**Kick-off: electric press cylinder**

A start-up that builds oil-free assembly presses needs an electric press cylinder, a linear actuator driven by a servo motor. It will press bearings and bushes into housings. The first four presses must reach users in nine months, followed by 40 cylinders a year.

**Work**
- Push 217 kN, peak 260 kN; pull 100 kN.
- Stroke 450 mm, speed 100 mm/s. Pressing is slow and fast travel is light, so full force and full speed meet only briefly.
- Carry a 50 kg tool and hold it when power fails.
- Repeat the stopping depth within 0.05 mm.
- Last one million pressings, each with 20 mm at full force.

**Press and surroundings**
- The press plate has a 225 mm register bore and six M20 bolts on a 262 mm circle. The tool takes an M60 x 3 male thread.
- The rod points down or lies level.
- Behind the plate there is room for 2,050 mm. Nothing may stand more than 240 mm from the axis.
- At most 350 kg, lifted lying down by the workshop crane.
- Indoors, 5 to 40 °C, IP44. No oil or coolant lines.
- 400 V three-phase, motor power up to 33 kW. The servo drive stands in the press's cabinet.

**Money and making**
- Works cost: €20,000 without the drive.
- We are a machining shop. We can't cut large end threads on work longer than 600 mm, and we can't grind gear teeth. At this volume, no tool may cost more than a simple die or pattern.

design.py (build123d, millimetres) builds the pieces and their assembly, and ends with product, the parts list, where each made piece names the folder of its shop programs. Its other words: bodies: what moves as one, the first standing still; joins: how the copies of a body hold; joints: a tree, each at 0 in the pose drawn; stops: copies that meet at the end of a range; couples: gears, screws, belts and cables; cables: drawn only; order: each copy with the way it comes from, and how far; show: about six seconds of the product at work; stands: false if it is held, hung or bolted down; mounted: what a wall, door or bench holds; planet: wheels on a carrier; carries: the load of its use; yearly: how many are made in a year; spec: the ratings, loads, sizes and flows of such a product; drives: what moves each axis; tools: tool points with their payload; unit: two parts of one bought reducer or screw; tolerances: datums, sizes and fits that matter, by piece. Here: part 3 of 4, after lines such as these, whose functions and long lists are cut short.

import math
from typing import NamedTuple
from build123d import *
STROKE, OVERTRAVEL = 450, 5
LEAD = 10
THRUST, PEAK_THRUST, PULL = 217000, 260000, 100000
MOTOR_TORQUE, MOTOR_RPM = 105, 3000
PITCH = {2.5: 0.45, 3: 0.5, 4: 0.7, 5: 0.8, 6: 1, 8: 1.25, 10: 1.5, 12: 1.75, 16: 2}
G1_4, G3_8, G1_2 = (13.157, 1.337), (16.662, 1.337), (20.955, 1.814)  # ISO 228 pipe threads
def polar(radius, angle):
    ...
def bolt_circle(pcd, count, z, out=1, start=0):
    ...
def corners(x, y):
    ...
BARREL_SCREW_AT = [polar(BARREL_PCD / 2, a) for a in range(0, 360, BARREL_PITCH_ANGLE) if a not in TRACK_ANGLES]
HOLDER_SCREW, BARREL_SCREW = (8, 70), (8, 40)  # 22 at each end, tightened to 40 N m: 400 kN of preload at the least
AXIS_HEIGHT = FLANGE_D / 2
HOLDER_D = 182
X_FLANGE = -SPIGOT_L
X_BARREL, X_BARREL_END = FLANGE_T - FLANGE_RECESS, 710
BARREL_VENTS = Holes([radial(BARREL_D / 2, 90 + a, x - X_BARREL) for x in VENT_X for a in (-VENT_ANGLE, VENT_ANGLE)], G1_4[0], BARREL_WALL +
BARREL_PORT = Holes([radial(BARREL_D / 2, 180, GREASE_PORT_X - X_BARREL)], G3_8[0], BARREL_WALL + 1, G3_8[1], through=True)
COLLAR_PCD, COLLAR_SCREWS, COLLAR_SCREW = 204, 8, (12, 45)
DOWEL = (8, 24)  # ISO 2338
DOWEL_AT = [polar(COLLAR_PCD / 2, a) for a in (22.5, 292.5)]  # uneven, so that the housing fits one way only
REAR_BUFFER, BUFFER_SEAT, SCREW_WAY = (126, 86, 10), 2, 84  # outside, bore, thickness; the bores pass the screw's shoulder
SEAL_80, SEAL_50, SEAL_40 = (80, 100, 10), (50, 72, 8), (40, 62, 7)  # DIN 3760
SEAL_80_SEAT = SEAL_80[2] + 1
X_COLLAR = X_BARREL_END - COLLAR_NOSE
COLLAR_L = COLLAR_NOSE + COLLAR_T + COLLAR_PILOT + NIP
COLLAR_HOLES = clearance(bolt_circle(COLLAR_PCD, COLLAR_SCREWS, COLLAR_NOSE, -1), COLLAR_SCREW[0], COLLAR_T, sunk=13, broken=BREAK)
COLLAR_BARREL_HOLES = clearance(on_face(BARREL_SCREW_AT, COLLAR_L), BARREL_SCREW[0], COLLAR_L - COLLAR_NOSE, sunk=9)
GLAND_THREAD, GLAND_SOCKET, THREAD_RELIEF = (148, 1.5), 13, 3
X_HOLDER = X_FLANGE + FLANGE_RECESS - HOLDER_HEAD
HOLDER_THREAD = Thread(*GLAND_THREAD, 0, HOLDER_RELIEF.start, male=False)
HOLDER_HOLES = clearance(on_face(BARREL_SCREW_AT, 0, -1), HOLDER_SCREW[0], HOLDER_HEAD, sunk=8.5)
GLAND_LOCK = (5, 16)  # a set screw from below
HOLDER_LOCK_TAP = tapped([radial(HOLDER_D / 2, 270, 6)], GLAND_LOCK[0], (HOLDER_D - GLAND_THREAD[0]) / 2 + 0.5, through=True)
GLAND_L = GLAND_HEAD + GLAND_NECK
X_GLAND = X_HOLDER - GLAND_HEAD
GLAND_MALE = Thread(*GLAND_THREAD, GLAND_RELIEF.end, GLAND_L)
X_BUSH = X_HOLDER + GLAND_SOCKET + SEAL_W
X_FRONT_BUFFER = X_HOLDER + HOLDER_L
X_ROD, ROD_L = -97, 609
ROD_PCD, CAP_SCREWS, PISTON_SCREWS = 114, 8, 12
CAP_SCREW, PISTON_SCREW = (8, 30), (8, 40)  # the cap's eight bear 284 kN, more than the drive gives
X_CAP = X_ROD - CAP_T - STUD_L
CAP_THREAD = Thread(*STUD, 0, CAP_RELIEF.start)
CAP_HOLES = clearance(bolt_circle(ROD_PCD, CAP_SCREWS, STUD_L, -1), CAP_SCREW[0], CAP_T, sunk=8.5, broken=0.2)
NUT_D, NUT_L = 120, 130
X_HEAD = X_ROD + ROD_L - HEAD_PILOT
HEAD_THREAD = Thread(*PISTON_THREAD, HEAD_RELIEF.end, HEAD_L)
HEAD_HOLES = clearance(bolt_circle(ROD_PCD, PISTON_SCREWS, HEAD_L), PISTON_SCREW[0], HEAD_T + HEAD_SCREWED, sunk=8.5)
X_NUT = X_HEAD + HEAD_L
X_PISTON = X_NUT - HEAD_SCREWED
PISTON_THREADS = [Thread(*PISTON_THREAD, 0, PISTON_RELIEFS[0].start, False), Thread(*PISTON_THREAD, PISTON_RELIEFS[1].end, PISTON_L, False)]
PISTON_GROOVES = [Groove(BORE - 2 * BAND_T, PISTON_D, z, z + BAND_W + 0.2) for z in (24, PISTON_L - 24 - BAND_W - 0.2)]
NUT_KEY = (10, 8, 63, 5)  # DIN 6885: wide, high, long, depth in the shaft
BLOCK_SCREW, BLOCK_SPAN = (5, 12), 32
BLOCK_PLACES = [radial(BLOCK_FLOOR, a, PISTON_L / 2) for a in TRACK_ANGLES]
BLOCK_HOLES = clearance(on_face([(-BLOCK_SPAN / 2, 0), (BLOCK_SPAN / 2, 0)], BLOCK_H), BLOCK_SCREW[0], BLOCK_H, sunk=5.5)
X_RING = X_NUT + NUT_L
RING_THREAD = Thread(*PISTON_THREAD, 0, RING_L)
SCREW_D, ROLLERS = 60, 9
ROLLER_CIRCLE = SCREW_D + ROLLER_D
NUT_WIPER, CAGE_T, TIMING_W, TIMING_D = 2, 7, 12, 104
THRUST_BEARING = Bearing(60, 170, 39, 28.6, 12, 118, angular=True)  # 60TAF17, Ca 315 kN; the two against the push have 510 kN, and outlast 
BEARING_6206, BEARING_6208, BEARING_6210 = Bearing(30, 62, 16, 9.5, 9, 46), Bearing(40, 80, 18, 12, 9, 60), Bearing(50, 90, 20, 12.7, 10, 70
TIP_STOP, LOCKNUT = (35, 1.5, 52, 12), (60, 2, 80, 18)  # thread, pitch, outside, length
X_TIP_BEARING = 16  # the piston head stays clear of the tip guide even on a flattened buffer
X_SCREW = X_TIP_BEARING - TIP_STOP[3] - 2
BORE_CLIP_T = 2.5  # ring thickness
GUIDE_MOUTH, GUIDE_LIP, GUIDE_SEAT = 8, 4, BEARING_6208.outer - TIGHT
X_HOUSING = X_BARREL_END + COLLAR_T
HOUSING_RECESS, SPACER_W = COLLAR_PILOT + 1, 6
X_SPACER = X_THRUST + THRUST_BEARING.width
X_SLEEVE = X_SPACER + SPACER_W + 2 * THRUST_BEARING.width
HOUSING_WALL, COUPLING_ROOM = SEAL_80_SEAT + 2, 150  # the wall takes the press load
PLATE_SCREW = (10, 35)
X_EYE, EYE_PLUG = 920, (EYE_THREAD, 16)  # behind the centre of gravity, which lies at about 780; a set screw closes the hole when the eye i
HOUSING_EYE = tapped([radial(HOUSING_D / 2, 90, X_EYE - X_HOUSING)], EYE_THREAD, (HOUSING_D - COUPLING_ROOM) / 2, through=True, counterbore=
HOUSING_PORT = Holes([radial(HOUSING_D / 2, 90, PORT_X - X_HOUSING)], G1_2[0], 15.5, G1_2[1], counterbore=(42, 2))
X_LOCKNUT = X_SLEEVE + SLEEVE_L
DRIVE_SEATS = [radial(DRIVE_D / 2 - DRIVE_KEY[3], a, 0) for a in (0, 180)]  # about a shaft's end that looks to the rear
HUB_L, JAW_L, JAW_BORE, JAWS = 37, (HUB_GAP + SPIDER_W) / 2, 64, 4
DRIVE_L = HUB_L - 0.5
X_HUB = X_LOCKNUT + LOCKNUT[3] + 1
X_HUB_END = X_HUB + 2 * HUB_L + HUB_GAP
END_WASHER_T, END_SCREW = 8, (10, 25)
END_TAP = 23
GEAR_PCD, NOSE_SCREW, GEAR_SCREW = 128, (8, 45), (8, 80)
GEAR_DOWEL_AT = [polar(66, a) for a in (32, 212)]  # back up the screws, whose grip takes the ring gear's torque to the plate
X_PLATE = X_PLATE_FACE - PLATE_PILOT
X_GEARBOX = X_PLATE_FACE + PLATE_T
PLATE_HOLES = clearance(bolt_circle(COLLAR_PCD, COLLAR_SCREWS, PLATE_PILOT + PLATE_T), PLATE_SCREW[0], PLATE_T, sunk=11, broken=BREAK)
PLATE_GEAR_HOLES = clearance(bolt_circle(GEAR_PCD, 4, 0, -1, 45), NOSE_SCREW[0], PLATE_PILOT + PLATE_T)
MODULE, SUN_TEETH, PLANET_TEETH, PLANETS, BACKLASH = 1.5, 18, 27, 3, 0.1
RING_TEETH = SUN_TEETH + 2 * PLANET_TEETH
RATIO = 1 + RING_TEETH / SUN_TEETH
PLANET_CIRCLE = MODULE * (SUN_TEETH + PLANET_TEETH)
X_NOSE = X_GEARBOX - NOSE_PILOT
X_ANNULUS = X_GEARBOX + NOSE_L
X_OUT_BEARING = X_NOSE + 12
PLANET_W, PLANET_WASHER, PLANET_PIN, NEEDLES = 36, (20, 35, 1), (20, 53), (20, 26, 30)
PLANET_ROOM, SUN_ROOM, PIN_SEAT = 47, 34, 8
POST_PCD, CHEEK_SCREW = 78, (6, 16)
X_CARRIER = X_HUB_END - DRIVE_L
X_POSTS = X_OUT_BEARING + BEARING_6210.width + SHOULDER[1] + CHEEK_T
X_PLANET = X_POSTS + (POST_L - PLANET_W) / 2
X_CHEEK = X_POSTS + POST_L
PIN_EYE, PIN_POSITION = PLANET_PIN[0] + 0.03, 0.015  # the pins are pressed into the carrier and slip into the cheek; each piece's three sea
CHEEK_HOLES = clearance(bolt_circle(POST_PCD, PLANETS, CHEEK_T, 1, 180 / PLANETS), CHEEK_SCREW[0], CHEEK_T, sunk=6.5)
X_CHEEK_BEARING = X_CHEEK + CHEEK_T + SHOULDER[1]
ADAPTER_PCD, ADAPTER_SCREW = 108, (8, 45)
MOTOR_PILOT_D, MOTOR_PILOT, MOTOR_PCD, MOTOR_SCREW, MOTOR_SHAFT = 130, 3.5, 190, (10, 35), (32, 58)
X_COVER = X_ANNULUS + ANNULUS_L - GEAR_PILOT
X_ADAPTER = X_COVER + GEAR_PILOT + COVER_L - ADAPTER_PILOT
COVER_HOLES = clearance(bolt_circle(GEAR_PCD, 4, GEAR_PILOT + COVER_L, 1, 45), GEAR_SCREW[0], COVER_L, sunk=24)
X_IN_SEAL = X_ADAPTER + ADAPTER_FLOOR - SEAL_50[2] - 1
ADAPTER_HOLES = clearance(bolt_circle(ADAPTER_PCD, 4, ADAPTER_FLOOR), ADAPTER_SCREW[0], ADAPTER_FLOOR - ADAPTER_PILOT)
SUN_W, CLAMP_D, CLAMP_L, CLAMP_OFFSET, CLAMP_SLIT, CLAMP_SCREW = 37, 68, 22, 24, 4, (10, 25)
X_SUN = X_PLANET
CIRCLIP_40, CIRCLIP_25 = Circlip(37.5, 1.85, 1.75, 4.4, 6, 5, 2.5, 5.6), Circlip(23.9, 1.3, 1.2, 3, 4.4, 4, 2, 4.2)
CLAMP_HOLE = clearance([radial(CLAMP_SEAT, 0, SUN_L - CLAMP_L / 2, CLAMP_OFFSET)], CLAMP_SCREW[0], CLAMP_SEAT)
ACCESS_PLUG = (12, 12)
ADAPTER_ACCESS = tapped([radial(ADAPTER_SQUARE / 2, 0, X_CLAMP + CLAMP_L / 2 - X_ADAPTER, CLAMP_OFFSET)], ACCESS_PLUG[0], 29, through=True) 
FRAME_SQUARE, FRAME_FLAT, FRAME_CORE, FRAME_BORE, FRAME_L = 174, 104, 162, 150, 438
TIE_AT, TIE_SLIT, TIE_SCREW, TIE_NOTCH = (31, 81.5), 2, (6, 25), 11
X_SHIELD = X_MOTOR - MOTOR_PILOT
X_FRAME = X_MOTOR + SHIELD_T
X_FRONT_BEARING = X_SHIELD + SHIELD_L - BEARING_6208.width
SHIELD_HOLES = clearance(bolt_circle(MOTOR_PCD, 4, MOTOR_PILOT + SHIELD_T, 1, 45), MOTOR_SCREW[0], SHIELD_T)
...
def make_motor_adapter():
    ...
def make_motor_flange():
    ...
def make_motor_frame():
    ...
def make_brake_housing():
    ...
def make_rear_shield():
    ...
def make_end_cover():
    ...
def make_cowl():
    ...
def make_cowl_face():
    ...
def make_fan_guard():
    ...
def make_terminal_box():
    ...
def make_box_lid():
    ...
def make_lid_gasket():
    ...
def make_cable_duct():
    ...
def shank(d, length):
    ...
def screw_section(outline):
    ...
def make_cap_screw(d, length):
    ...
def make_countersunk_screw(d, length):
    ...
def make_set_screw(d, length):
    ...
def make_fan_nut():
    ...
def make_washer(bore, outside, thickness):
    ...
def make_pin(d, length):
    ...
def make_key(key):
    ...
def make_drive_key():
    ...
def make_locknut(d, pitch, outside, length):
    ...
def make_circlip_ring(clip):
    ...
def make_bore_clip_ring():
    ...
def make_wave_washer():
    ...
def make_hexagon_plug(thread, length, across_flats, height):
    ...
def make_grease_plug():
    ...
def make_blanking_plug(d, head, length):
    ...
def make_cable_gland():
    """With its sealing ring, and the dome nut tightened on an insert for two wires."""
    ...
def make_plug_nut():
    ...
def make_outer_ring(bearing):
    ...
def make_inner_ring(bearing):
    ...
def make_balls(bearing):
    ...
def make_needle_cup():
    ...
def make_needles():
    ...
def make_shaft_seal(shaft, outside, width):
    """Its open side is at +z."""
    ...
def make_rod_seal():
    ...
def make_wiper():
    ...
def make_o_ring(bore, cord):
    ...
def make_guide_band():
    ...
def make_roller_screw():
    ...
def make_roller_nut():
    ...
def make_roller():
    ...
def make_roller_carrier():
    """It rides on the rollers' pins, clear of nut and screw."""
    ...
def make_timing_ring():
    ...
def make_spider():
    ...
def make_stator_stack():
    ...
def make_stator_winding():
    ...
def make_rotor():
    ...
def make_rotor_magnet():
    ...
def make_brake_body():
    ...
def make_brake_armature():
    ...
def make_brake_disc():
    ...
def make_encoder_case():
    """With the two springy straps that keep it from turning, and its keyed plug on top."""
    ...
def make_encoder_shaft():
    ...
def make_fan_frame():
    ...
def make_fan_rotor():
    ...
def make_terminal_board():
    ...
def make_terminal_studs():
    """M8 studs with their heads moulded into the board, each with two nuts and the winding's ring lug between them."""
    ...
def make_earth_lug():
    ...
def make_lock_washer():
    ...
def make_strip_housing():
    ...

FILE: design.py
def make_strip_tubes():
    with BuildPart() as tubes:
        with GridLocations(STRIP_PITCH, 1, STRIP_POLES, 1):
            with Locations(Location((0, 0, 1.2 + STRIP_TUBE / 2), (90, 0, 0))):
                Cylinder(STRIP_TUBE / 2, STRIP_W - 4)
                Cylinder(STRIP_BORE / 2, STRIP_W, mode=Mode.SUBTRACT)
            with Locations((0, -STRIP_SY, 1.2 + STRIP_TUBE / 2), (0, STRIP_SY, 1.2 + STRIP_TUBE / 2)):
                Cylinder(STRIP_SCREW / 2 + 0.03, STRIP_H, align=(Align.CENTER, Align.CENTER, Align.MIN), mode=Mode.SUBTRACT)
    return tubes.part


def make_strip_screws():
    tip = 1.2 + STRIP_TUBE / 2 + STRIP_BORE / 2
    with BuildPart() as screws:
        with GridLocations(STRIP_PITCH, 1, STRIP_POLES, 1):
            with Locations((0, -STRIP_SY, tip), (0, STRIP_SY, tip)):
                Cylinder(STRIP_SCREW / 2, STRIP_H - 1.5 - tip, align=(Align.CENTER, Align.CENTER, Align.MIN))
            with Locations((0, -STRIP_SY, STRIP_H - 1.5), (0, STRIP_SY, STRIP_H - 1.5)):
                Cylinder(STRIP_HEAD / 2, 0.7 * STRIP_SCREW, align=(Align.CENTER, Align.CENTER, Align.MAX))
                Box(STRIP_HEAD + 1, 0.8, 1.8, mode=Mode.SUBTRACT)
    return screws.part


def make_signal_connector():
    """M23, 12 pins, with its coupling nut."""
    d = SMALL_THREAD[0]
    with BuildPart() as connector:
        revolve(screw_section([*shank(d, SIGNAL_THREAD_L), (d / 2, 0), (13, 0), (13, 6), (11.5, 6), (11.5, 30), (10, 30), (10, 34), (13.5, 35), (13.5, 40), (13, 40), (13, 62), (12, 64)]), Axis.Z)
        with Locations((0, 0, 64)):
            Cylinder(9, 10, align=DOWN, mode=Mode.SUBTRACT)
        with Locations((0, 0, 54)):
            with PolarLocations(6, 9):
                Cylinder(0.5, 7, align=UP)
            with PolarLocations(2.3, 3):
                Cylinder(0.5, 7, align=UP)
    return connector.part


# ================================================================ places
def at(x):
    """On the axis, own z to the rear."""
    return Location(Plane((x, 0, AXIS_HEIGHT), x_dir=(0, 1, 0), z_dir=(1, 0, 0)))


def turned_round(x):
    return at(x) * Rot(180, 0, 0)


def screws(place, holes, screw):
    return [place * seat * screw for seat in holes.seats]


THRUST_PLACES = [turned_round(X_SPACER), at(X_SPACER + SPACER_W), at(X_SLEEVE - THRUST_BEARING.width)]  # one against the pull, two against the push
PLACES_6208 = [at(X_TIP_BEARING), at(X_ADAPTER), at(X_FRONT_BEARING)]
PLACES_6210 = [at(X_OUT_BEARING), at(X_CHEEK_BEARING)]
DOWEL_FACES = [(X_HOUSING, DOWEL_AT), (X_ANNULUS, GEAR_DOWEL_AT), (X_GEARBOX, GEAR_DOWEL_AT)]
PLANET_AT = [polar(PLANET_CIRCLE / 2, 360 * k / PLANETS) for k in range(PLANETS)]
BOX_PLACE = Pos(X_BOX, 0, AXIS_HEIGHT + COWL_SQUARE / 2)
LID_PLACE = BOX_PLACE * Pos(0, 0, BOX_H + LID_T - LID_H)
DUCT_PLACES = [Pos(x, 0, AXIS_HEIGHT + FRAME_SQUARE / 2 - DUCT_LOW) for x in DUCT_X]
TERMINAL_PLACE = BOX_PLACE * Pos(TERMINAL_X, 0, BOX_FLOOR)
STRIP_PLACE = BOX_PLACE * Pos(STRIP_X, STRIP_Y, BOX_FLOOR) * Rot(0, 0, 90)
EARTH_PLACES = [at(X_END_COVER) * END_COVER_EARTH_TAP.places[0] * Rot(0, 0, -COVER_EARTH_TURN), BOX_PLACE * BOX_EARTH_TAP.places[0] * Rot(0, 0, 180)]
FAN_HOLES = corners(FAN_PITCH / 2, FAN_PITCH / 2)
VENT_PLUG, HOUSING_PLUG = (G1_4, 11, 17, 5), (G1_2, 14, 27, 8)  # thread, its length, across flats, head
PORT_RING = (21, 28, 1.5)

if __name__ == "__main__":
    hub, planet, block, duct, end_washer = make_coupling_hub(), make_planet_gear(), make_slide_block(), make_cable_duct(), make_end_washer()
    band, roller, roller_carrier, timing_ring, magnet = make_guide_band(), make_roller(), make_roller_carrier(), make_timing_ring(), make_rotor_magnet()
    outer, inner, balls = ({b: make(b) for b in (THRUST_BEARING, BEARING_6206, BEARING_6208, BEARING_6210)} for make in (make_outer_ring, make_inner_ring, make_balls))
    seal_80, seal_50, drive_key, end_screw = make_shaft_seal(*SEAL_80), make_shaft_seal(*SEAL_50), make_drive_key(), make_countersunk_screw(*END_SCREW)
    cup, needles, planet_pin, planet_washer = make_needle_cup(), make_needles(), make_pin(*PLANET_PIN), make_washer(*PLANET_WASHER)
    block_screw, fan_screw, fan_nut = make_cap_screw(*BLOCK_SCREW), make_cap_screw(*FAN_SCREW), make_fan_nut()
    dowel, earth_lug, lock_washer, earth_screw = make_pin(*DOWEL), make_earth_lug(), make_lock_washer(), make_cap_screw(*EARTH_SCREW)
    duct_ring = make_o_ring(*DUCT_RING)
    end_places = [turned_round(X_HUB + HUB_L + END_WASHER_T), at(X_HUB_END - HUB_L - END_WASHER_T)]
    assembly = Compound(children=[
        at(X_FLANGE) * make_front_flange(),  # Front flange-1
        at(X_BARREL) * make_barrel(),  # Barrel-1
        at(X_COLLAR) * make_collar(),  # Collar-1
        *screws(at(X_COLLAR), COLLAR_BARREL_HOLES, make_cap_screw(*BARREL_SCREW)),  # Barrel screw
        *screws(at(X_BARREL), BARREL_VENTS, make_hexagon_plug(*VENT_PLUG)),  # Breather plug
        *screws(at(X_BARREL), BARREL_PORT, make_grease_plug()),  # Grease plug
        at(X_HOLDER) * make_gland_holder(),  # Gland holder-1
        *screws(at(X_HOLDER), HOLDER_HOLES, make_cap_screw(*HOLDER_SCREW)),  # Holder screw
        at(X_GLAND) * make_gland(),  # Gland-1
        at(X_HOLDER) * HOLDER_LOCK_TAP.places[0] * Pos(0, 0, GLAND_LOCK[1] - (HOLDER_D - GLAND_THREAD[0]) / 2) * make_set_screw(*GLAND_LOCK),  # Gland set screw-1
        at(X_GLAND) * make_wiper(),  # Wiper-1
        at(X_GLAND + GLAND_L) * make_rod_seal(),  # Rod seal-1
        at(X_BUSH) * make_rod_bush(),  # Rod bush-1
        at(X_FRONT_BUFFER) * make_front_buffer(),  # Front buffer-1

        at(X_CAP) * make_rod_cap(),  # Rod cap-1
        *screws(at(X_CAP), CAP_HOLES, make_cap_screw(*CAP_SCREW)),  # Rod cap screw
        at(X_ROD) * make_rod(),  # Rod-1
        at(X_HEAD) * make_piston_head(),  # Piston head-1
        *screws(at(X_HEAD), HEAD_HOLES, make_cap_screw(*PISTON_SCREW)),  # Piston screw
        at(X_PISTON) * make_piston(),  # Piston-1
        *[at(X_PISTON + groove.start + 0.1) * band for groove in PISTON_GROOVES],  # Guide band
        *[at(X_PISTON) * place * block for place in BLOCK_PLACES],  # Slide block
        *[s for place in BLOCK_PLACES for s in screws(at(X_PISTON) * place, BLOCK_HOLES, block_screw)],  # Block screw
        at(X_RING) * make_clamp_ring(),  # Clamp ring-1
        at(X_NUT) * key_place(NUT_KEY, NUT_D, NUT_L / 2) * make_key(NUT_KEY),  # Nut key-1

        at(X_SCREW) * make_roller_screw(),  # Roller screw-1
        at(X_NUT) * make_roller_nut(),  # Roller nut-1
        *[at(X_NUT + NUT_WIPER + 1) * place * roller for place in bolt_circle(ROLLER_CIRCLE, ROLLERS, 0)],  # Roller
        *[at(X_NUT + z) * roller_carrier for z in (NUT_WIPER + 0.5, NUT_L - NUT_WIPER - 0.5 - CAGE_T)],  # Roller carrier
        *[at(X_NUT + z) * timing_ring for z in (NUT_WIPER + 1 + CAGE_T, NUT_L - NUT_WIPER - 1 - CAGE_T - TIMING_W)],  # Timing ring
        at(X_TIP_BEARING - GUIDE_MOUTH) * make_tip_guide(),  # Tip guide-1
        at(X_TIP_BEARING - BORE_CLIP_T) * make_bore_clip_ring(),  # Bore circlip-1
        at(X_TIP_BEARING - TIP_STOP[3]) * make_locknut(*TIP_STOP),  # Tip stop-1

        at(X_HOUSING) * make_bearing_housing(),  # Bearing housing-1
        *screws(at(X_COLLAR), COLLAR_HOLES, make_cap_screw(*COLLAR_SCREW)),  # Collar screw
        *[at(x - DOWEL[1] / 2) * Pos(*p) * dowel for x, points in DOWEL_FACES for p in points],  # Dowel
        *screws(at(X_HOUSING), HOUSING_PORT, make_washer(*PORT_RING)),  # Plug washer
        at(X_HOUSING) * HOUSING_PORT.seats[0] * Pos(0, 0, PORT_RING[2]) * make_hexagon_plug(*HOUSING_PLUG),  # Housing plug-1
        *screws(at(X_HOUSING), HOUSING_EYE, make_set_screw(*EYE_PLUG)),  # Eye plug
        *[place * outer[THRUST_BEARING] for place in THRUST_PLACES],  # Thrust bearing outer ring
        *[place * inner[THRUST_BEARING] for place in THRUST_PLACES],  # Thrust bearing inner ring
        *[place * balls[THRUST_BEARING] for place in THRUST_PLACES],  # Thrust bearing balls
        at(X_SPACER) * make_outer_spacer(),  # Outer spacer-1
        at(X_SPACER) * make_inner_spacer(),  # Inner spacer-1
        at(X_COLLAR + BUFFER_SEAT - REAR_BUFFER[2]) * make_rear_buffer(),  # Rear buffer-1
        *[place * seal_80 for place in (at(X_COLLAR + COLLAR_L - SEAL_80_SEAT), turned_round(X_SLEEVE + HOUSING_WALL - 1))],  # Housing seal
        at(X_SLEEVE) * make_seal_sleeve(),  # Seal sleeve-1
        at(X_LOCKNUT) * make_locknut(*LOCKNUT),  # Locknut-1
        *[place * hub for place in (at(X_HUB), turned_round(X_HUB_END))],  # Coupling hub
        *[end * seat * drive_key for end in (at(X_HUB + DRIVE_L), turned_round(X_CARRIER)) for seat in DRIVE_SEATS],  # Drive key
        *[place * end_washer for place in end_places],  # End washer
        *[place * Rot(180, 0, 0) * end_screw for place in end_places],  # End screw
        at(X_HUB + HUB_L) * make_spider(),  # Spider-1
        at(X_PLATE) * make_rear_plate(),  # Rear plate-1
        *screws(at(X_PLATE), PLATE_HOLES, make_cap_screw(*PLATE_SCREW)),  # Plate screw
        *screws(at(X_PLATE), PLATE_GEAR_HOLES, make_cap_screw(*NOSE_SCREW)),  # Nose screw

        at(X_NOSE) * make_gearbox_nose(),  # Gearbox nose-1
        at(X_ANNULUS) * make_ring_gear(),  # Ring gear-1
        at(X_CARRIER) * make_planet_carrier(),  # Planet carrier-1
        at(X_CHEEK) * make_carrier_cheek(),  # Carrier cheek-1
        *screws(at(X_CHEEK), CHEEK_HOLES, make_cap_screw(*CHEEK_SCREW)),  # Cheek screw
        *[at(X_PLANET) * Pos(*p) * planet for p in PLANET_AT],  # Planet gear
        *[at(X_POSTS - PIN_SEAT) * Pos(*p) * planet_pin for p in PLANET_AT],  # Planet pin
        *[at(X_PLANET + (PLANET_W - NEEDLES[2]) / 2) * Pos(*p) * cup for p in PLANET_AT],  # Needle bearing cup
        *[at(X_PLANET + (PLANET_W - NEEDLES[2]) / 2) * Pos(*p) * needles for p in PLANET_AT],  # Needle bearing needles
        *[at(x) * Pos(*p) * planet_washer for x in (X_POSTS, X_CHEEK - PLANET_WASHER[2]) for p in PLANET_AT],  # Planet washer
        *[place * outer[BEARING_6210] for place in PLACES_6210],  # Bearing 6210 outer ring
        *[place * inner[BEARING_6210] for place in PLACES_6210],  # Bearing 6210 inner ring
        *[place * balls[BEARING_6210] for place in PLACES_6210],  # Bearing 6210 balls
        *[place * seal_50 for place in (at(X_NOSE + 1), turned_round(X_IN_SEAL + SEAL_50[2]))],  # Gearbox seal
        at(X_COVER) * make_gearbox_cover(),  # Gearbox cover-1
        *screws(at(X_COVER), COVER_HOLES, make_cap_screw(*GEAR_SCREW)),  # Gearbox screw
        at(X_ADAPTER) * make_motor_adapter(),  # Motor adapter-1
        *screws(at(X_ADAPTER), ADAPTER_HOLES, make_cap_screw(*ADAPTER_SCREW)),  # Adapter screw
        *screws(at(X_ADAPTER), ADAPTER_ACCESS, make_set_screw(*ACCESS_PLUG)),  # Access plug
        at(X_SUN) * make_sun_gear(),  # Sun gear-1
        *screws(at(X_SUN), CLAMP_HOLE, make_cap_screw(*CLAMP_SCREW)),  # Clamp screw
        at(X_ADAPTER - CIRCLIP_40.t) * make_circlip_ring(CIRCLIP_40),  # Circlip-1
        *[place * outer[BEARING_6208] for place in PLACES_6208],  # Bearing 6208 outer ring
        *[place * inner[BEARING_6208] for place in PLACES_6208],  # Bearing 6208 inner ring
        *[place * balls[BEARING_6208] for place in PLACES_6208],  # Bearing 6208 balls

        at(X_SHIELD) * make_motor_flange(),  # Motor flange-1
        *screws(at(X_SHIELD), SHIELD_HOLES, make_cap_screw(*MOTOR_SCREW)),  # Motor screw
        *screws(at(X_SHIELD), SHIELD_TIES, make_cap_screw(*TIE_SCREW)),  # Tie screw
        at(X_SHIELD + 1) * make_shaft_seal(*SEAL_40),  # Motor seal-1
        at(X_FRAME) * make_motor_frame(),  # Motor frame-1
        *screws(at(X_FRAME), FRAME_PINS, Pos(0, 0, (FRAME_BORE - FRAME_SQUARE) / 2 - STATOR_PIN_IN) * make_pin(*STATOR_PIN)),  # Stator pin
        at(X_STACK) * make_stator_stack(),  # Stator stack-1
        at(X_STACK) * make_stator_winding(),  # Stator winding-1
        at(X_SHAFT) * make_rotor(),  # Rotor-1
        *[at(X_STACK) * Rot(0, 0, 360 * k / POLES) * magnet for k in range(POLES)],  # Rotor magnet
        at(X_REAR_SHIELD) * make_rear_shield(),  # Rear shield-1
        *screws(at(X_REAR_SHIELD), REAR_SHIELD_HOLES, make_cap_screw(*REAR_SHIELD_SCREW)),  # Shield screw
        at(X_REAR_SHIELD) * outer[BEARING_6206],  # Bearing 6206 outer ring-1
        at(X_REAR_SHIELD) * inner[BEARING_6206],  # Bearing 6206 inner ring-1
        at(X_REAR_SHIELD) * balls[BEARING_6206],  # Bearing 6206 balls-1
        at(X_REAR_SHIELD + BEARING_6206.width) * make_wave_washer(),  # Wave washer-1
        at(X_BRAKE) * make_brake_body(),  # Brake body-1
        at(X_BRAKE) * make_brake_armature(),  # Brake armature-1
        at(X_BRAKE) * make_brake_disc(),  # Brake disc-1
        at(X_BRAKE) * key_place(BRAKE_KEY, BRAKE_BORE, BRAKE_FLANGE + BRAKE_HUB_L / 2) * make_key(BRAKE_KEY),  # Brake key-1
        *screws(at(X_REAR_SHIELD + BRAKE_L), REAR_SHIELD_BRAKE_TAPS, make_cap_screw(*BRAKE_SCREW)),  # Brake screw
        at(X_HUB_CLIP) * make_circlip_ring(CIRCLIP_25),  # Brake circlip-1
        at(X_ENCODER) * make_encoder_case(),  # Encoder case-1
        at(X_ENCODER + ENCODER_GAP) * make_encoder_shaft(),  # Encoder shaft-1
        at(X_ENCODER + ENCODER_GAP + ENCODER_HUB[1]) * make_cap_screw(*ENCODER_SCREW),  # Encoder screw-1
        *screws(at(X_BRAKE + ENCODER_STRAP[1]), BRAKE_ENCODER_TAPS, make_cap_screw(*STRAP_SCREW)),  # Strap screw
        at(X_BRAKE_HOUSING) * make_brake_housing(),  # Brake housing-1
        at(X_END_COVER) * make_end_cover(),  # End cover-1
        *screws(at(X_END_COVER), END_COVER_HOLES, make_cap_screw(*END_COVER_SCREW)),  # End cover screw

        at(X_COWL) * make_cowl(),  # Cowl-1
        at(X_COWL_FACE) * make_cowl_face(),  # Cowl face-1
        at(X_GUARD) * make_fan_guard(),  # Fan guard-1

        *screws(at(X_COWL + GUARD_T), COWL_TAPS, make_cap_screw(*GUARD_SCREW)),  # Guard screw
        at(X_FAN) * make_fan_frame(),  # Fan frame-1
        at(X_FAN) * make_fan_rotor(),  # Fan rotor-1
        *[at(X_GUARD + GUARD_T) * Pos(*p) * fan_screw for p in FAN_HOLES],  # Fan screw
        *[at(X_GUARD - FAN_FLANGE - FAN_NUT[1]) * Pos(*p) * fan_nut for p in FAN_HOLES],  # Fan nut

        BOX_PLACE * make_terminal_box(),  # Terminal box-1
        *screws(BOX_PLACE, BOX_HOLES, make_cap_screw(*BOX_SCREW)),  # Box screw
        *[place * duct for place in DUCT_PLACES],  # Cable duct
        *[place * Pos(0, 0, (groove.start + groove.end) / 2) * duct_ring for groove in DUCT_GROOVES for place in DUCT_PLACES],  # Duct O-ring
        *screws(BOX_PLACE, BOX_FAN_ENTRY, make_cable_gland()),  # Fan cable gland
        TERMINAL_PLACE * make_terminal_board(),  # Terminal board-1
        TERMINAL_PLACE * Pos(0, 0, TERMINALS[2]) * make_terminal_studs(),  # Terminal studs-1
        *screws(BOX_PLACE * Pos(0, 0, TERMINALS[2]), BOX_TERMINAL_TAPS, make_cap_screw(*TERMINAL_SCREW)),  # Terminal screw
        STRIP_PLACE * make_strip_housing(),  # Strip housing-1
        STRIP_PLACE * make_strip_tubes(),  # Strip tubes-1
        STRIP_PLACE * make_strip_screws(),  # Strip clamping screws-1
        *screws(BOX_PLACE * Pos(0, 0, STRIP_TUBE + 2), BOX_STRIP_TAPS, make_cap_screw(*STRIP_FIXING_SCREW)),  # Strip screw
        *[place * earth_lug for place in EARTH_PLACES],  # Earth lug
        *[place * Pos(0, 0, EARTH_LUG_T) * lock_washer for place in EARTH_PLACES],  # Lock washer
        *[place * Pos(0, 0, EARTH_LUG_T + LOCK_WASHER_S) * earth_screw for place in EARTH_PLACES],  # Earth screw
        BOX_PLACE * BOX_POWER_ENTRY.seats[0] * make_blanking_plug(POWER_PLUG[0], POWER_PLUG[2], 12),  # Power entry plug-1
        BOX_PLACE * BOX_NUT_SEAT.places[0] * Pos(0, 0, -PLUG_NUT[1]) * make_plug_nut(),  # Plug nut-1
        BOX_PLACE * BOX_SMALL_ENTRIES.seats[0] * make_blanking_plug(SMALL_THREAD[0], 24, 8),  # Spare entry plug-1
        BOX_PLACE * BOX_SMALL_ENTRIES.seats[1] * make_signal_connector(),  # Signal connector-1
        BOX_PLACE * Pos(0, 0, BOX_H) * make_lid_gasket(),  # Lid gasket-1
        LID_PLACE * make_box_lid(),  # Box lid-1
        *screws(LID_PLACE, LID_HOLES, make_cap_screw(*LID_SCREW)),  # Lid screw
    ])


# ================================================================ product
def copies(name, count, first=1):
    return [f"{name}-{k}" for k in range(first, first + count)]


def thread(d, pitch, start, end, male=True, centre=(0, 0)):
    return {"male": male, "d": d, "pitch": pitch, "from": [*centre, start], "to": [*centre, end]}


def female_threads(holes):
    """Of holes that enter from the rear."""
    return [thread(holes.d, holes.pitch, p.position.Z, p.position.Z - holes.depth, False, (round(p.position.X, 2), round(p.position.Y, 2))) for p in holes.places]


def made(name, material, finish, *threads):
    piece = {"folder": name.lower().replace(" ", "_"), "material": material, "finish": finish}
    return {name: piece | ({"threads": [thread(*t) for t in threads]} if threads else {})}


def bought(name, what, material, finish, grams, *threads, **more):
    return {name: {"bought": what, "material": material, "finish": finish, "grams": grams} | ({"threads": list(threads)} if threads else {}) | more}


def standard(name, norm, size, finish="blackened steel"):
    return {name: {"bought": f"{norm} M{size[0]}x{size[1]}", "finish": finish}}


def ball_bearing(name, what, grams):
    parts = zip(("outer ring", "inner ring", "balls"), (0.5, 0.3, 0.2))
    return {f"{name} {part}": {"bought": what, "material": "bearing steel", "finish": "bright steel", "grams": round(share * grams)} for part, share in parts}


def bearing(name, k):
    return [f"{name} {part}-{k}" for part in ("outer ring", "inner ring", "balls")]


def turning(name, *numbers):
    return [copy for k in numbers for copy in bearing(name, k)[1:]]


def put(what, way=None, travel=0, **more):
    return {"put": [what] if isinstance(what, str) else what} | ({"from": way, "travel": travel} if way else {}) | more


def group(name, *group_steps):
    return {"group": name, "steps": list(group_steps)}


def way_out(place):
    return [round(v, 4) for v in (at(0) * place).z_axis.direction]


def each(name, holes, travel):
    return [put(f"{name}-{k + 1}", way_out(place), travel) for k, place in enumerate(holes.places)]


def sideways(name, holes, travel):
    """Screws that are brought in from the side, as something stands in their line."""
    return [put(f"{name}-{k + 1}", path=[[travel * v for v in way_out(place)], [0, round(place.position.X), round(place.position.Y)]]) for k, place in enumerate(holes.places)]


def pin_seats(holes):
    return {"features": [{"at": [round(v, 3) for v in (place * Pos(0, 0, -PIN_SEAT / 2)).position], "size": "H6", "position": PIN_POSITION} for place in holes.places]}


def point(x, y=0, z=0):
    return [x, y, AXIS_HEIGHT + z]


def cable(d, finish, *corner_points):
    """Straight from corner to corner, round each on a bend of 3.5 diameters."""
    line = [Vector(point(*p)) for p in corner_points]
    ways = [(b - a).normalized() for a, b in zip(line, line[1:])]
    through = [(line[0], ways[0])]
    for corner, before, after in zip(line[1:], ways, ways[1:]):
        back = 3.5 * d * math.tan(math.radians(before.get_angle(after)) / 2)
        through += [(corner - before * back, before), (corner + after * back, after)]
    through.append((line[-1], ways[-1]))
    return {"d": d, "finish": finish, "through": [["frame", [round(v, 2) for v in p], [round(v, 3) for v in way]] for p, way in through]}


FRONT, REAR, NEAR, FAR, ABOVE, BELOW = [-1, 0, 0], [1, 0, 0], [0, -1, 0], [0, 1, 0], [0, 0, 1], [0, 0, -1]
S355, C45, CRMO, CASE, ALU, EXTRUDED, BRONZE = "structural steel S355", "steel C45", "alloy steel 42CrMo4", "case-hardening steel 16MnCr5", "aluminium 6061-T6", "aluminium 6063-T6", "phosphor bronze"
GREY, BLUE, ZINC, BRIGHT, BLACK = "#a4a4a1 paint", "#a6b0d2 paint", "zinc steel", "bright steel", "blackened steel"
FLAKE = "grey steel"  # zinc flake, which puts no hydrogen into a hard screw
ROLLER_SCREW = "planetary roller screw 60 x 10, five starts, ground, 9 rollers, 780 kN static"
MOTOR = "frameless servo motor 150 x 340 with rotor shaft, 400 V, 105 N m fan cooled, 210 N m peak, 3000 rpm, class H, with PT1000"
BRAKE = "spring-applied brake 32 N m, 24 V, bore 25, 148 x 63.9, flange, back tapped for an encoder"
ENCODER = "multi-turn absolute motor encoder 58 x 36, enclosed, blind hollow shaft 12, stator coupling, EnDat 2.2, 25 bit, 4096 turns, 5 V"
FAN = "fan with a brushless motor in its hub, 140 x 140 x 38, 24 V 55 W, 528 m3/h, 640 Pa"
NEEDLE_BEARING = "drawn cup needle bearing HK2030, 20 x 26 x 30"
TERMINAL_BOARD = "motor terminal board, 3 studs M8 with ring lugs, 690 V, 160 A"
STRIP = "terminal strip, 4 poles, 2.5 mm2, 450 V, 24 A"
CAGE = copies("Roller", ROLLERS) + copies("Roller carrier", 2)
FLOOR_Z = COWL_SQUARE / 2 + BOX_FLOOR
STUD_Z, POLE_Z, SIGNAL_Z = FLOOR_Z + TERMINALS[2] + RING_LUG_HEIGHT, FLOOR_Z + 1.2 + STRIP_TUBE / 2, COWL_SQUARE / 2 + ENTRY_Z
X_WINDING_END, X_RING_LUG = X_STACK + STACK_L + END_WINDING, X_BOX + TERMINAL_X - RING_LUG_END
X_STRIP, X_SIGNAL = X_BOX + STRIP_X, X_BOX - ENTRY_FACE + SIGNAL_THREAD_L
POLE_Y = [STRIP_Y + STRIP_PITCH * (k - (STRIP_POLES - 1) / 2) for k in range(STRIP_POLES)]
LOOP_Z, FAN_LOOP_Z, WINDING_Z = FLOOR_Z + 22, FLOOR_Z + FAN_ENTRY_H + 12, 56
EARTH_WAY = [(X_END_COVER - EARTH_LUG_TUBE / 2, *(a + b for a, b in zip(COVER_EARTH_AT, polar(r, COVER_EARTH_TURN)))) for r in (EARTH_LUG_END, 30, 59)]
EARTH_Y, EARTH_Z = EARTH_WAY[2][1], FLOOR_Z + EARTH_BOSS_H + EARTH_LUG_TUBE / 2

product = {
    "name": "In-line servo press cylinder, size 150",
    "yearly": 40,
    "pieces": {
        **made("Front flange", S355, "#8f8f93 paint"),
        **made("Barrel", S355, GREY),
        **made("Collar", C45, "#707070 paint"),
        **made("Gland holder", C45, BLACK, HOLDER_THREAD),
        **made("Gland", C45, ZINC, GLAND_MALE),
        **made("Rod bush", BRONZE, "bronze"),
        **made("Front buffer", "rubber NBR", "black rubber"),
        **made("Rear buffer", "rubber NBR", "black rubber"),
        **made("Rod", S355, "chrome"),
        **made("Rod cap", CRMO, "#77777a phosphated steel", CAP_THREAD),
        **made("Piston head", CRMO, BRIGHT, HEAD_THREAD),
        **made("Piston", CRMO, BRIGHT, *PISTON_THREADS),
        **made("Clamp ring", CRMO, BRIGHT, RING_THREAD),
        **made("Slide block", BRONZE, "bronze"),
        **made("Tip guide", BRONZE, "bronze"),
        **made("Bearing housing", C45, GREY),
        **made("Outer spacer", C45, BRIGHT),
        **made("Inner spacer", C45, BRIGHT),
        **made("Seal sleeve", "bearing steel 100Cr6", BRIGHT),
        **made("Coupling hub", C45, BLACK),
        **made("End washer", C45, BLACK),
        **made("Rear plate", C45, GREY),
        **made("Gearbox nose", C45, BLACK),
        **made("Ring gear", CRMO, BLACK),
        **made("Planet carrier", CRMO, BRIGHT),
        **made("Carrier cheek", CRMO, BRIGHT),
        **made("Planet gear", CASE, BRIGHT),
        **made("Sun gear", CASE, BRIGHT),
        **made("Gearbox cover", ALU, "#b4b4ba anodised aluminium"),
        **made("Motor adapter", ALU, "#b4b4ba anodised aluminium"),
        **made("Motor flange", ALU, "#55554f paint"),
        **made("Motor frame", EXTRUDED, "#bcbcc2 anodised aluminium"),
        **made("Brake housing", EXTRUDED, "#bcbcc2 anodised aluminium"),
        **made("Rear shield", ALU, "aluminium"),
        **made("End cover", ALU, "aluminium"),
        **made("Cowl", EXTRUDED, BLUE),
        **made("Cowl face", "aluminium 5052-H32", BLUE),
        **made("Fan guard", "steel DC01", "#55554f paint"),
        **made("Terminal box", "aluminium A356", "#8d8f8d paint"),
        **made("Box lid", ALU, "#b0b0b4 paint"),
        **made("Lid gasket", "foam", "black foam"),  # closed-cell EPDM
        **made("Cable duct", "acetal (POM)", "black plastic"),

        **bought("Roller screw", ROLLER_SCREW, "bearing steel", BRIGHT, 20000, thread(*TIP_STOP[:2], 0, X_TIP_BEARING - X_SCREW), thread(*LOCKNUT[:2], X_LOCKNUT - 2 - X_SCREW, X_HUB - X_SCREW),
                 thread(END_SCREW[0], PITCH[END_SCREW[0]], X_HUB + DRIVE_L - X_SCREW, X_HUB + DRIVE_L - X_SCREW - END_TAP, False)),
        **bought("Roller nut", ROLLER_SCREW, "bearing steel", "grey steel", 3450),
        **bought("Roller", ROLLER_SCREW, "bearing steel", BRIGHT, 265),
        **bought("Roller carrier", ROLLER_SCREW, "bearing steel", "grey steel", 250),
        **bought("Timing ring", ROLLER_SCREW, "bearing steel", "grey steel", 87),
        **ball_bearing("Thrust bearing", "high-load angular contact thrust ball bearing 60TAF17, 60 x 170 x 39, Ca 315 kN, matched set", 4800),
        **ball_bearing("Bearing 6206", "ball bearing 6206-2Z C3, 30 x 62 x 16", 200),
        **ball_bearing("Bearing 6208", "ball bearing 6208-2Z C3, 40 x 80 x 18", 370),
        **ball_bearing("Bearing 6210", "ball bearing 6210 C3, 50 x 90 x 20", 460),
        **bought("Needle bearing cup", NEEDLE_BEARING, "case-hardened sheet steel", BRIGHT, 19),
        **bought("Needle bearing needles", NEEDLE_BEARING, "bearing steel", BRIGHT, 16),
        **bought("Planet pin", "hardened and ground bearing pin 20 x 53", "bearing steel", BRIGHT, 130),
        **bought("Planet washer", "thrust washer AS2035, 20 x 35 x 1", "bearing steel", BRIGHT, 5),
        **bought("Wiper", "press-in rod wiper 130 x 142 x 7/12, polyurethane", "polyurethane rubber", "#c2b23c plastic", 22),
        **bought("Rod seal", "rod seal 130 x 142 x 7, polyurethane u-cup", "polyurethane rubber", "blue", 15),
        **bought("Guide band", "guide band 25 x 1.5, bronze-filled PTFE, from the roll", "PTFE", "brown plastic", 53, flexible=True),
        **bought("Housing seal", "rotary shaft seal 80 x 100 x 10, type A, nbr", "rubber", "black rubber", 62),
        **bought("Gearbox seal", "rotary shaft seal 50 x 72 x 8, type A, fkm", "rubber", "black rubber", 37),
        **bought("Motor seal", "rotary shaft seal 40 x 62 x 7, type A, fkm", "rubber", "black rubber", 27),
        **bought("Spider", "coupling spider size 48, polyurethane 64 Shore D, 655 N m", "polyurethane", "green plastic", 100),
        **bought("Tip stop", "precision locknut M35x1.5, 52 x 12", "steel", BLACK, 100, thread(*TIP_STOP[:2], 0, TIP_STOP[3], False)),
        **bought("Locknut", "precision locknut M60x2, 80 x 18", "steel", BLACK, 295, thread(*LOCKNUT[:2], 0, LOCKNUT[3], False)),
        **bought("Nut key", "parallel key DIN6885 A 10 x 8 x 63, steel C45", C45, BRIGHT, 38),
        **bought("Drive key", "parallel key DIN6885 AB 14 x 9 x 36, steel C45", C45, BRIGHT, 34),
        **bought("Brake key", "parallel key DIN6885 A 8 x 7 x 20, steel C45", C45, BRIGHT, 8),
        **bought("Circlip", "shaft circlip DIN 471 40 x 1.75, groove 37.5 x 1.85", "spring steel", BLACK, 6, flexible=True),
        **bought("Brake circlip", "shaft circlip DIN 471 25 x 1.2, groove 23.9 x 1.3", "spring steel", BLACK, 1.9, flexible=True),
        **bought("Gland set screw", "socket set screw M5x16 with a brass tip", "steel", BLACK, 2, thread(GLAND_LOCK[0], PITCH[GLAND_LOCK[0]], 0, -GLAND_LOCK[1])),
        **bought("Bore circlip", "bore circlip DIN 472 80 x 2.5, groove 83.5 x 2.65", "spring steel", BLACK, 24, flexible=True),
        **bought("Wave washer", "wave spring washer for bearing 6206, 61.6 x 52.3 x 0.7, 120 N", "spring steel", BRIGHT, 4.6),
        **bought("Breather plug", "hexagon breather plug R1/4 with sintered filter", "steel", ZINC, 25, thread(*G1_4, 0, -VENT_PLUG[1])),
        **bought("Grease plug", "socket screw plug R3/8", "steel", ZINC, 28, thread(*G3_8, 0, -12)),
        **bought("Housing plug", "hexagon screw plug G1/2", "steel", ZINC, 90, thread(*G1_2, 0, -HOUSING_PLUG[1])),
        **bought("Plug washer", "flat sealing ring 21 x 28 x 1.5, aluminium", "aluminium", "aluminium", 2),
        **bought("Stator stack", MOTOR, "laminated silicon steel", "grey steel", 21900),
        **bought("Stator winding", MOTOR, "copper, potted", "copper", 6500),
        **bought("Rotor", MOTOR, "steel", BRIGHT, 15900, *female_threads(ROTOR_END_TAP)),
        **bought("Rotor magnet", MOTOR, "neodymium magnet", "nickel", 290),
        **bought("Brake body", BRAKE, "mild steel S235", ZINC, 3971, *female_threads(BRAKE_ENCODER_TAPS)),
        **bought("Brake armature", BRAKE, "mild steel S235", "grey steel", 957),
        **bought("Brake disc", BRAKE, "steel hub, aluminium disc with linings", "black", 415),
        **bought("Encoder case", ENCODER, "aluminium", "aluminium", 200),
        **bought("Encoder shaft", ENCODER, "stainless steel", BRIGHT, 45),
        **bought("Fan frame", FAN, "pbt, glass-filled", "black plastic", 280),
        **bought("Fan rotor", FAN, "pbt, glass-filled", "dark grey plastic", 190),
        **bought("Terminal board", TERMINAL_BOARD, "bakelite", "brown plastic", 80),
        **bought("Terminal studs", TERMINAL_BOARD, "brass", "brass", 84),
        **bought("Strip housing", STRIP, "pa6", "white plastic", 3.5),
        **bought("Strip tubes", STRIP, "brass", "brass", 3.8),
        **bought("Strip clamping screws", STRIP, ZINC, ZINC, 1.5),
        **bought("Signal connector", "M23 signal connector, 12 pins, straight, M20x1.5 panel thread", "zinc", "#6f7472 nickel", 110, thread(*SMALL_THREAD, 0, -SIGNAL_THREAD_L)),
        **bought("Power entry plug", "blanking plug M50x1.5", "PA6", "#8d8f8d plastic", 18, thread(*POWER_PLUG[:2], 0, -12)),
        **bought("Fan cable gland", "cable gland M12 x 1.5 with an insert for two wires, nylon, IP68", "PA6", "light grey plastic", 4, thread(*FAN_ENTRY, 0, -FAN_ENTRY_L)),
        **bought("Plug nut", "EMC cable gland locknut M50x1.5, with teeth that bite into the wall and hold it without a spanner", "brass", "nickel", 35, thread(*POWER_PLUG[:2], 0, PLUG_NUT[1], False)),
        **bought("Spare entry plug", "blanking plug M20x1.5", "PA6", "#8d8f8d plastic", 4, thread(*SMALL_THREAD, 0, -8)),
        **bought("Earth lug", "bare ring terminal 10 mm2, M6", "copper, tinned", "tin", 3.6),
        **bought("Lock washer", "spring lock washer M6, DIN 127 B, 6.1 x 11.8 x 1.6", ZINC, ZINC, 0.9),
        "Dowel": {"bought": f"ISO2338 {DOWEL[0]}x{DOWEL[1]}"},
        "Stator pin": {"bought": f"ISO2338 {STATOR_PIN[0]}x{STATOR_PIN[1]}"},
        "Duct O-ring": {"bought": f"ORING {DUCT_RING[0]}x{DUCT_RING[1]}"},
        "Fan nut": {"bought": "ISO4032 M4"},
        **standard("Holder screw", "ISO4762", HOLDER_SCREW),
        **standard("Barrel screw", "ISO4762", BARREL_SCREW),
        **standard("Rod cap screw", "ISO4762", CAP_SCREW, FLAKE),
        **standard("Piston screw", "ISO4762", PISTON_SCREW),
        **standard("Block screw", "ISO4762", BLOCK_SCREW),
        **standard("Collar screw", "ISO4762", COLLAR_SCREW, FLAKE),
        **standard("End screw", "ISO10642", END_SCREW),
        **standard("Plate screw", "ISO4762", PLATE_SCREW),
        **standard("Nose screw", "ISO4762", NOSE_SCREW),
        **standard("Cheek screw", "ISO4762", CHEEK_SCREW),
        **standard("Gearbox screw", "ISO4762", GEAR_SCREW),
        **standard("Adapter screw", "ISO4762", ADAPTER_SCREW),
        **standard("Access plug", "ISO4026", ACCESS_PLUG, ZINC),
        **standard("Eye plug", "ISO4026", EYE_PLUG, ZINC),
        **standard("Clamp screw", "ISO4762", CLAMP_SCREW),
        **standard("Motor screw", "ISO4762", MOTOR_SCREW),
        **standard("Tie screw", "ISO4762", TIE_SCREW, ZINC),
        **standard("Shield screw", "ISO4762", REAR_SHIELD_SCREW),
        **standard("Brake screw", "ISO4762", BRAKE_SCREW),
        **standard("Encoder screw", "ISO4762", ENCODER_SCREW),
        **standard("Strap screw", "ISO4762", STRAP_SCREW, ZINC),
        **standard("End cover screw", "ISO4762", END_COVER_SCREW, ZINC),
        **standard("Guard screw", "ISO4762", GUARD_SCREW),
        **standard("Fan screw", "ISO4762", FAN_SCREW, ZINC),
        **standard("Box screw", "ISO4762", BOX_SCREW, ZINC),
        **standard("Terminal screw", "ISO4762", TERMINAL_SCREW, ZINC),
        **standard("Strip screw", "ISO4762", STRIP_FIXING_SCREW, ZINC),
        **standard("Earth screw", "ISO4762", EARTH_SCREW, ZINC),
        **standard("Lid screw", "ISO4762", LID_SCREW),
    },
    "bodies": {
        "frame": ["Front flange-1", "Barrel-1"],
        "rod": ["Rod-1", "Rod cap-1", "Piston head-1", "Piston-1", "Clamp ring-1", "Nut key-1", "Roller nut-1", *copies("Timing ring", 2), *copies("Guide band", 2), *copies("Slide block", 2),
                *copies("Block screw", 4), *copies("Rod cap screw", CAP_SCREWS), *copies("Piston screw", PISTON_SCREWS)],
        "cage": CAGE,
        "screw": ["Roller screw-1", "Tip stop-1", "Inner spacer-1", "Seal sleeve-1", "Locknut-1", "Spider-1", "Planet carrier-1", "Carrier cheek-1", *copies("Coupling hub", 2), *copies("Drive key", 4),
                  *copies("End washer", 2), *copies("End screw", 2), *copies("Cheek screw", PLANETS), *copies("Planet pin", PLANETS), *copies("Planet washer", 2 * PLANETS),
                  *turning("Thrust bearing", 1, 2, 3), *turning("Bearing 6210", 1, 2), *turning("Bearing 6208", 1)],
        "tip guide": ["Tip guide-1", "Bearing 6208 outer ring-1", "Bore circlip-1"],
        **{f"planet {k}": [f"Planet gear-{k}", f"Needle bearing cup-{k}", f"Needle bearing needles-{k}"] for k in range(1, PLANETS + 1)},
        "rotor": ["Rotor-1", "Sun gear-1", "Clamp screw-1", "Circlip-1", "Brake disc-1", "Brake key-1", "Brake circlip-1", "Encoder shaft-1", "Encoder screw-1", *copies("Rotor magnet", POLES),
                  *turning("Bearing 6208", 2, 3), *turning("Bearing 6206", 1)],
        "fan": ["Fan rotor-1"],
    },
    "joins": [
        ["Cowl-1", "Cowl face-1", "weld"],  # TIG, dressed flush
        ["Rod bush-1", "Gland holder-1", "press"], ["Wiper-1", "Gland-1", "press"],
        ["Front buffer-1", "Gland holder-1", "glue"], ["Rear buffer-1", "Collar-1", "glue"],
        ["Bearing 6208 outer ring-1", "Tip guide-1", "press"],
        ["Housing seal-1", "Collar-1", "press"], ["Housing seal-2", "Bearing housing-1", "press"],
        ["Gearbox seal-1", "Gearbox nose-1", "press"], ["Gearbox seal-2", "Motor adapter-1", "press"], ["Motor seal-1", "Motor flange-1", "press"],
        *[[dowel, "Bearing housing-1", "press"] for dowel in copies("Dowel", 2)],
        *[[dowel, "Gearbox nose-1", "press"] for dowel in copies("Dowel", 4, 3)],
        *[[pin, "Planet carrier-1", "press"] for pin in copies("Planet pin", PLANETS)],
        *[[f"Needle bearing cup-{k}", f"Planet gear-{k}", "press"] for k in range(1, PLANETS + 1)],
        ["Bearing 6210 inner ring-1", "Planet carrier-1", "press"], ["Bearing 6210 inner ring-2", "Carrier cheek-1", "press"],
        ["Bearing 6208 inner ring-2", "Sun gear-1", "press"], ["Bearing 6208 inner ring-3", "Rotor-1", "press"], ["Bearing 6206 inner ring-1", "Rotor-1", "press"],
        ["Sun gear-1", "Rotor-1", "clamp"],
        ["Stator stack-1", "Motor frame-1", "press"],  # it drops into the frame when that is at 160 C
        *[[pin, "Motor frame-1", "press"] for pin in copies("Stator pin", len(STATOR_PIN_AT))],  # with retaining compound
    ],
    "joints": [
        {"name": "stroke", "type": "slide", "on": "frame", "moves": "rod", "at": point(X_BUSH), "axis": FRONT, "range": [-OVERTRAVEL, STROKE + OVERTRAVEL]},
        {"name": "screw", "type": "hinge", "on": "frame", "moves": "screw", "at": point(X_SPACER), "axis": REAR},
        {"name": "cage", "type": "hinge", "on": "rod", "moves": "cage", "at": point(X_NUT + NUT_L / 2), "axis": REAR},
        # the rod's bore keeps the guide from turning, by friction
        {"name": "tip bearing", "type": "hinge", "on": "screw", "moves": "tip guide", "at": point(X_TIP_BEARING + BEARING_6208.width / 2), "axis": REAR},
        *[{"name": f"planet {k + 1}", "type": "hinge", "on": "screw", "moves": f"planet {k + 1}", "at": point(X_PLANET + PLANET_W / 2, *p), "axis": REAR} for k, p in enumerate(PLANET_AT)],
        {"name": "motor", "type": "hinge", "on": "frame", "moves": "rotor", "at": point(X_FRONT_BEARING), "axis": REAR},
        {"name": "fan", "type": "hinge", "on": "frame", "moves": "fan", "at": point(X_FAN + FAN_T / 2), "axis": REAR},
    ],
    "stops": [{"joint": "stroke", "at": -OVERTRAVEL, "between": ["Clamp ring-1", "Rear buffer-1"]}, {"joint": "stroke", "at": STROKE + OVERTRAVEL, "between": ["Piston head-1", "Front buffer-1"]}],
    "couples": [
        {"follows": "screw", "drive": "stroke", "ratio": 360 / LEAD, "between": ["Roller screw-1", "Roller nut-1"], "unit": True},
        {"follows": "cage", "drive": "screw", "ratio": SCREW_D / 2 / ROLLER_CIRCLE, "between": ["Roller-1", "Roller screw-1"], "unit": True},
        *[{"follows": f"planet {k}", "drive": "screw", "ratio": -RING_TEETH / PLANET_TEETH, "between": [f"Planet gear-{k}", "Ring gear-1"], "planet": True} for k in range(1, PLANETS + 1)],
        {"follows": "motor", "drive": "screw", "ratio": RATIO, "between": ["Sun gear-1", "Planet gear-1"], "planet": True},
    ],
    "drives": [
        # 105 N m x 5 x 2 pi / 10 mm x 0.7, the worst efficiency, gives 231 kN. The drive's limits are set on a load cell: the peak thrust going out (120 N m at most), the pull coming back (46 N m).
        # It presses slowly and travels light, so full torque and full speed don't meet for long. The brake holds rod and tool, not a pressing load.
        {"joint": "stroke", "by": ["Stator stack-1", "Rotor-1"], "rated": THRUST, "peak": PEAK_THRUST, "speed": MOTOR_RPM / 60 / RATIO * LEAD, "brake": True},
        {"joint": "fan", "by": ["Fan frame-1", "Fan rotor-1"], "rated": 0.045, "peak": 0.09, "speed": FAN_RPM * 6},
    ],
    "tools": [{"on": "Rod cap-1", "at": point(X_CAP), "payload_kg": 50}],  # a press tool; the thrust is under "carries"
    # The servo drive, its fuses, safety relay and braking resistor stand in the press's cabinet; the stop button there takes the drive's torque off and drops the brake.
    # 400 V three-phase from the drive, 64 A rated, limited to 73 A: motor, through the M50 entry to the studs U, V, W and three leads of 10 mm2; earth to the M6 screw in the box, and on to the motor's end cover.
    # 24 V, 1.7 A from the drive's brake output: brake, through the M20 entry to poles 1 and 2 of the strip.
    # 24 V, 2.3 A from the cabinet's supply: fan, through the M20 entry to poles 3 and 4 of the strip.
    # 5 V, 150 mA from the drive's encoder input: encoder (EnDat 2.2, a clock pair and a data pair), from the M23 connector to its keyed plug; the winding's PT1000 shares that connector.
    # The encoder's gears count 4096 turns without power, and the stroke is 225: zero is set once, and the drive's limits keep the piston off the buffers.
    "cables": [
        cable(6, "black plastic", (X_WINDING_END, 0, WINDING_Z - 4), (POWER_DUCT + 5, 0, WINDING_Z - 4), (POWER_DUCT + 5, 0, STUD_Z), (X_RING_LUG, 0, STUD_Z)),
        *[cable(6, colour, (X_WINDING_END, 4 * s, WINDING_Z + 3), (POWER_DUCT - 1, 4 * s, WINDING_Z + 3), (POWER_DUCT - 1, 4 * s, STUD_Z), (X_RING_LUG - 12, TERMINAL_PITCH * s, STUD_Z), (X_RING_LUG, TERMINAL_PITCH * s, STUD_Z))
          for s, colour in ((-1, "brown plastic"), (1, "grey plastic"))],
        cable(4.8, "green-yellow plastic", *EARTH_WAY[:2], (BRAKE_DUCT, *EARTH_WAY[2][1:]), (BRAKE_DUCT, EARTH_Y, EARTH_Z + 38), (BRAKE_DUCT, EARTH_AT[1], EARTH_Z + 38), (BRAKE_DUCT, EARTH_AT[1], EARTH_Z),
              (X_BOX + EARTH_AT[0] - EARTH_LUG_END, EARTH_AT[1], EARTH_Z)),
        cable(2.5, "white plastic", (X_WINDING_END, 0, WINDING_Z + 8), (POWER_DUCT - 6, 0, WINDING_Z + 8), (POWER_DUCT - 6, 0, SIGNAL_Z - 4), (POWER_DUCT - 3, SIGNAL_Y, SIGNAL_Z - 4), (X_SIGNAL, SIGNAL_Y, SIGNAL_Z - 4)),
        cable(5, "orange plastic", (X_ENCODER_PLUG, 0, ENCODER_D / 2 + ENCODER_PLUG[1]), (X_ENCODER_PLUG, 0, SIGNAL_Z + 2), (X_ENCODER_PLUG, SIGNAL_Y, SIGNAL_Z + 2), (X_SIGNAL, SIGNAL_Y, SIGNAL_Z + 2)),
        *[cable(1.8, colour, (X_BRAKE + BRAKE_L, 2 * s, WINDING_Z), (BRAKE_DUCT - 4, 2 * s, WINDING_Z), (BRAKE_DUCT - 4, 2 * s, LOOP_Z - 2 * s), (BRAKE_DUCT + 9, y, LOOP_Z - 2 * s), (BRAKE_DUCT + 9, y, POLE_Z), (X_STRIP - STRIP_SY, y, POLE_Z))
          for s, y, colour in ((1, POLE_Y[0], "red plastic"), (-1, POLE_Y[1], "blue plastic"))],
        *[cable(FAN_LEAD, colour, (X_FAN_LEADS, FAN_LEAD_AT * s, FAN_SIDE / 2), (X_FAN_LEADS, FAN_LEAD_AT * s, FAN_LOOP_Z - 2 * s), (X_FAN_LEADS, y, FAN_LOOP_Z - 2 * s), (X_FAN_LEADS, y, POLE_Z), (X_STRIP + STRIP_SY, y, POLE_Z))
          for s, y, colour in ((1, POLE_Y[2], "red plastic"), (-1, POLE_Y[3], "black plastic"))],
    ],
    "order": [
        put(["Roller screw-1", "Roller nut-1", *CAGE, *copies("Timing ring", 2)]),
        put("Nut key-1", FAR, 20),
        put("Piston-1", FRONT, 700),
        *[put(copy, in_place="wound") for copy in copies("Guide band", 2)],
        put("Slide block-1", ABOVE, 20), put("Slide block-2", BELOW, 20),
        put(copies("Block screw", 2), ABOVE, 30), put(copies("Block screw", 2, 3), BELOW, 30),
        group("rod", put("Rod-1"), put("Piston head-1", REAR, 20), put(copies("Piston screw", PISTON_SCREWS), REAR, 50)),
        put("@rod", FRONT, 560),
        put("Clamp ring-1", REAR, 270),
        group("tip", put("Tip guide-1"), put(bearing("Bearing 6208", 1), FRONT, 35), put("Bore circlip-1", FRONT, 15)),
        put("@tip", FRONT, 170), put("Tip stop-1", FRONT, 150),
        put("Rod cap-1", FRONT, 20), put(copies("Rod cap screw", CAP_SCREWS), FRONT, 120),
        put("Barrel-1", FRONT, 950),
        group("collar", put("Collar-1"), put("Housing seal-1", REAR, 15), put("Rear buffer-1", FRONT, 10)),
        put("@collar", REAR, 250), put(copies("Barrel screw", len(BARREL_SCREW_AT)), REAR, 260),
        group("housing", put("Bearing housing-1"), put("Housing seal-2", REAR, 130),
              put(bearing("Thrust bearing", 3), FRONT, 140), put(bearing("Thrust bearing", 2), FRONT, 100),
              put(["Outer spacer-1", "Inner spacer-1"], FRONT, 60), put(bearing("Thrust bearing", 1), FRONT, 50),
              put(copies("Dowel", 2), FRONT, 20), put("Plug washer-1", ABOVE, 10), put("Housing plug-1", ABOVE, 25), put("Eye plug-1", ABOVE, 25)),
        put("@housing", REAR, 240), put(copies("Collar screw", COLLAR_SCREWS), FRONT, 80),
        put("Seal sleeve-1", REAR, 130), put("Locknut-1", REAR, 110),
        put(copies("Drive key", 2), REAR, 90), put("Coupling hub-1", REAR, 90), put("End washer-1", REAR, 50), put("End screw-1", REAR, 70), put("Spider-1", REAR, 50),
        put("Front flange-1", FRONT, 250),
        group("holder", put("Gland holder-1"), put("Rod bush-1", FRONT, 80), put("Front buffer-1", REAR, 10)),
        put("@holder", FRONT, 270), put(copies("Holder screw", len(BARREL_SCREW_AT)), FRONT, 260), put("Rod seal-1", FRONT, 200),
        group("gland", put("Gland-1"), put("Wiper-1", FRONT, 15)),
        put("@gland", FRONT, 200), put("Gland set screw-1", BELOW, 90),
        *each("Breather plug", BARREL_VENTS, 80), *each("Grease plug", BARREL_PORT, 80),

        *[group(f"planet {k}", put(f"Planet gear-{k}"), put([f"Needle bearing cup-{k}", f"Needle bearing needles-{k}"], REAR, 40)) for k in range(1, PLANETS + 1)],
        group("carrier", put("Planet carrier-1"), put(copies("Planet pin", PLANETS), REAR, 55), put(copies("Planet washer", PLANETS), REAR, 55),
              *[put(f"@planet {k}", REAR, 55) for k in range(1, PLANETS + 1)], put(copies("Planet washer", PLANETS, PLANETS + 1), REAR, 15),
              put("Carrier cheek-1", REAR, 15), put(copies("Cheek screw", PLANETS), REAR, 50),
              put(bearing("Bearing 6210", 1), FRONT, 80), put(bearing("Bearing 6210", 2), REAR, 30)),
        group("input", put("Motor adapter-1"), put(bearing("Bearing 6208", 2), FRONT, 25), put("Gearbox seal-2", REAR, 55),
              group("sun", put("Sun gear-1"), put("Clamp screw-1", FAR, 60)), put("@sun", REAR, 160), put("Circlip-1", FRONT, 90)),
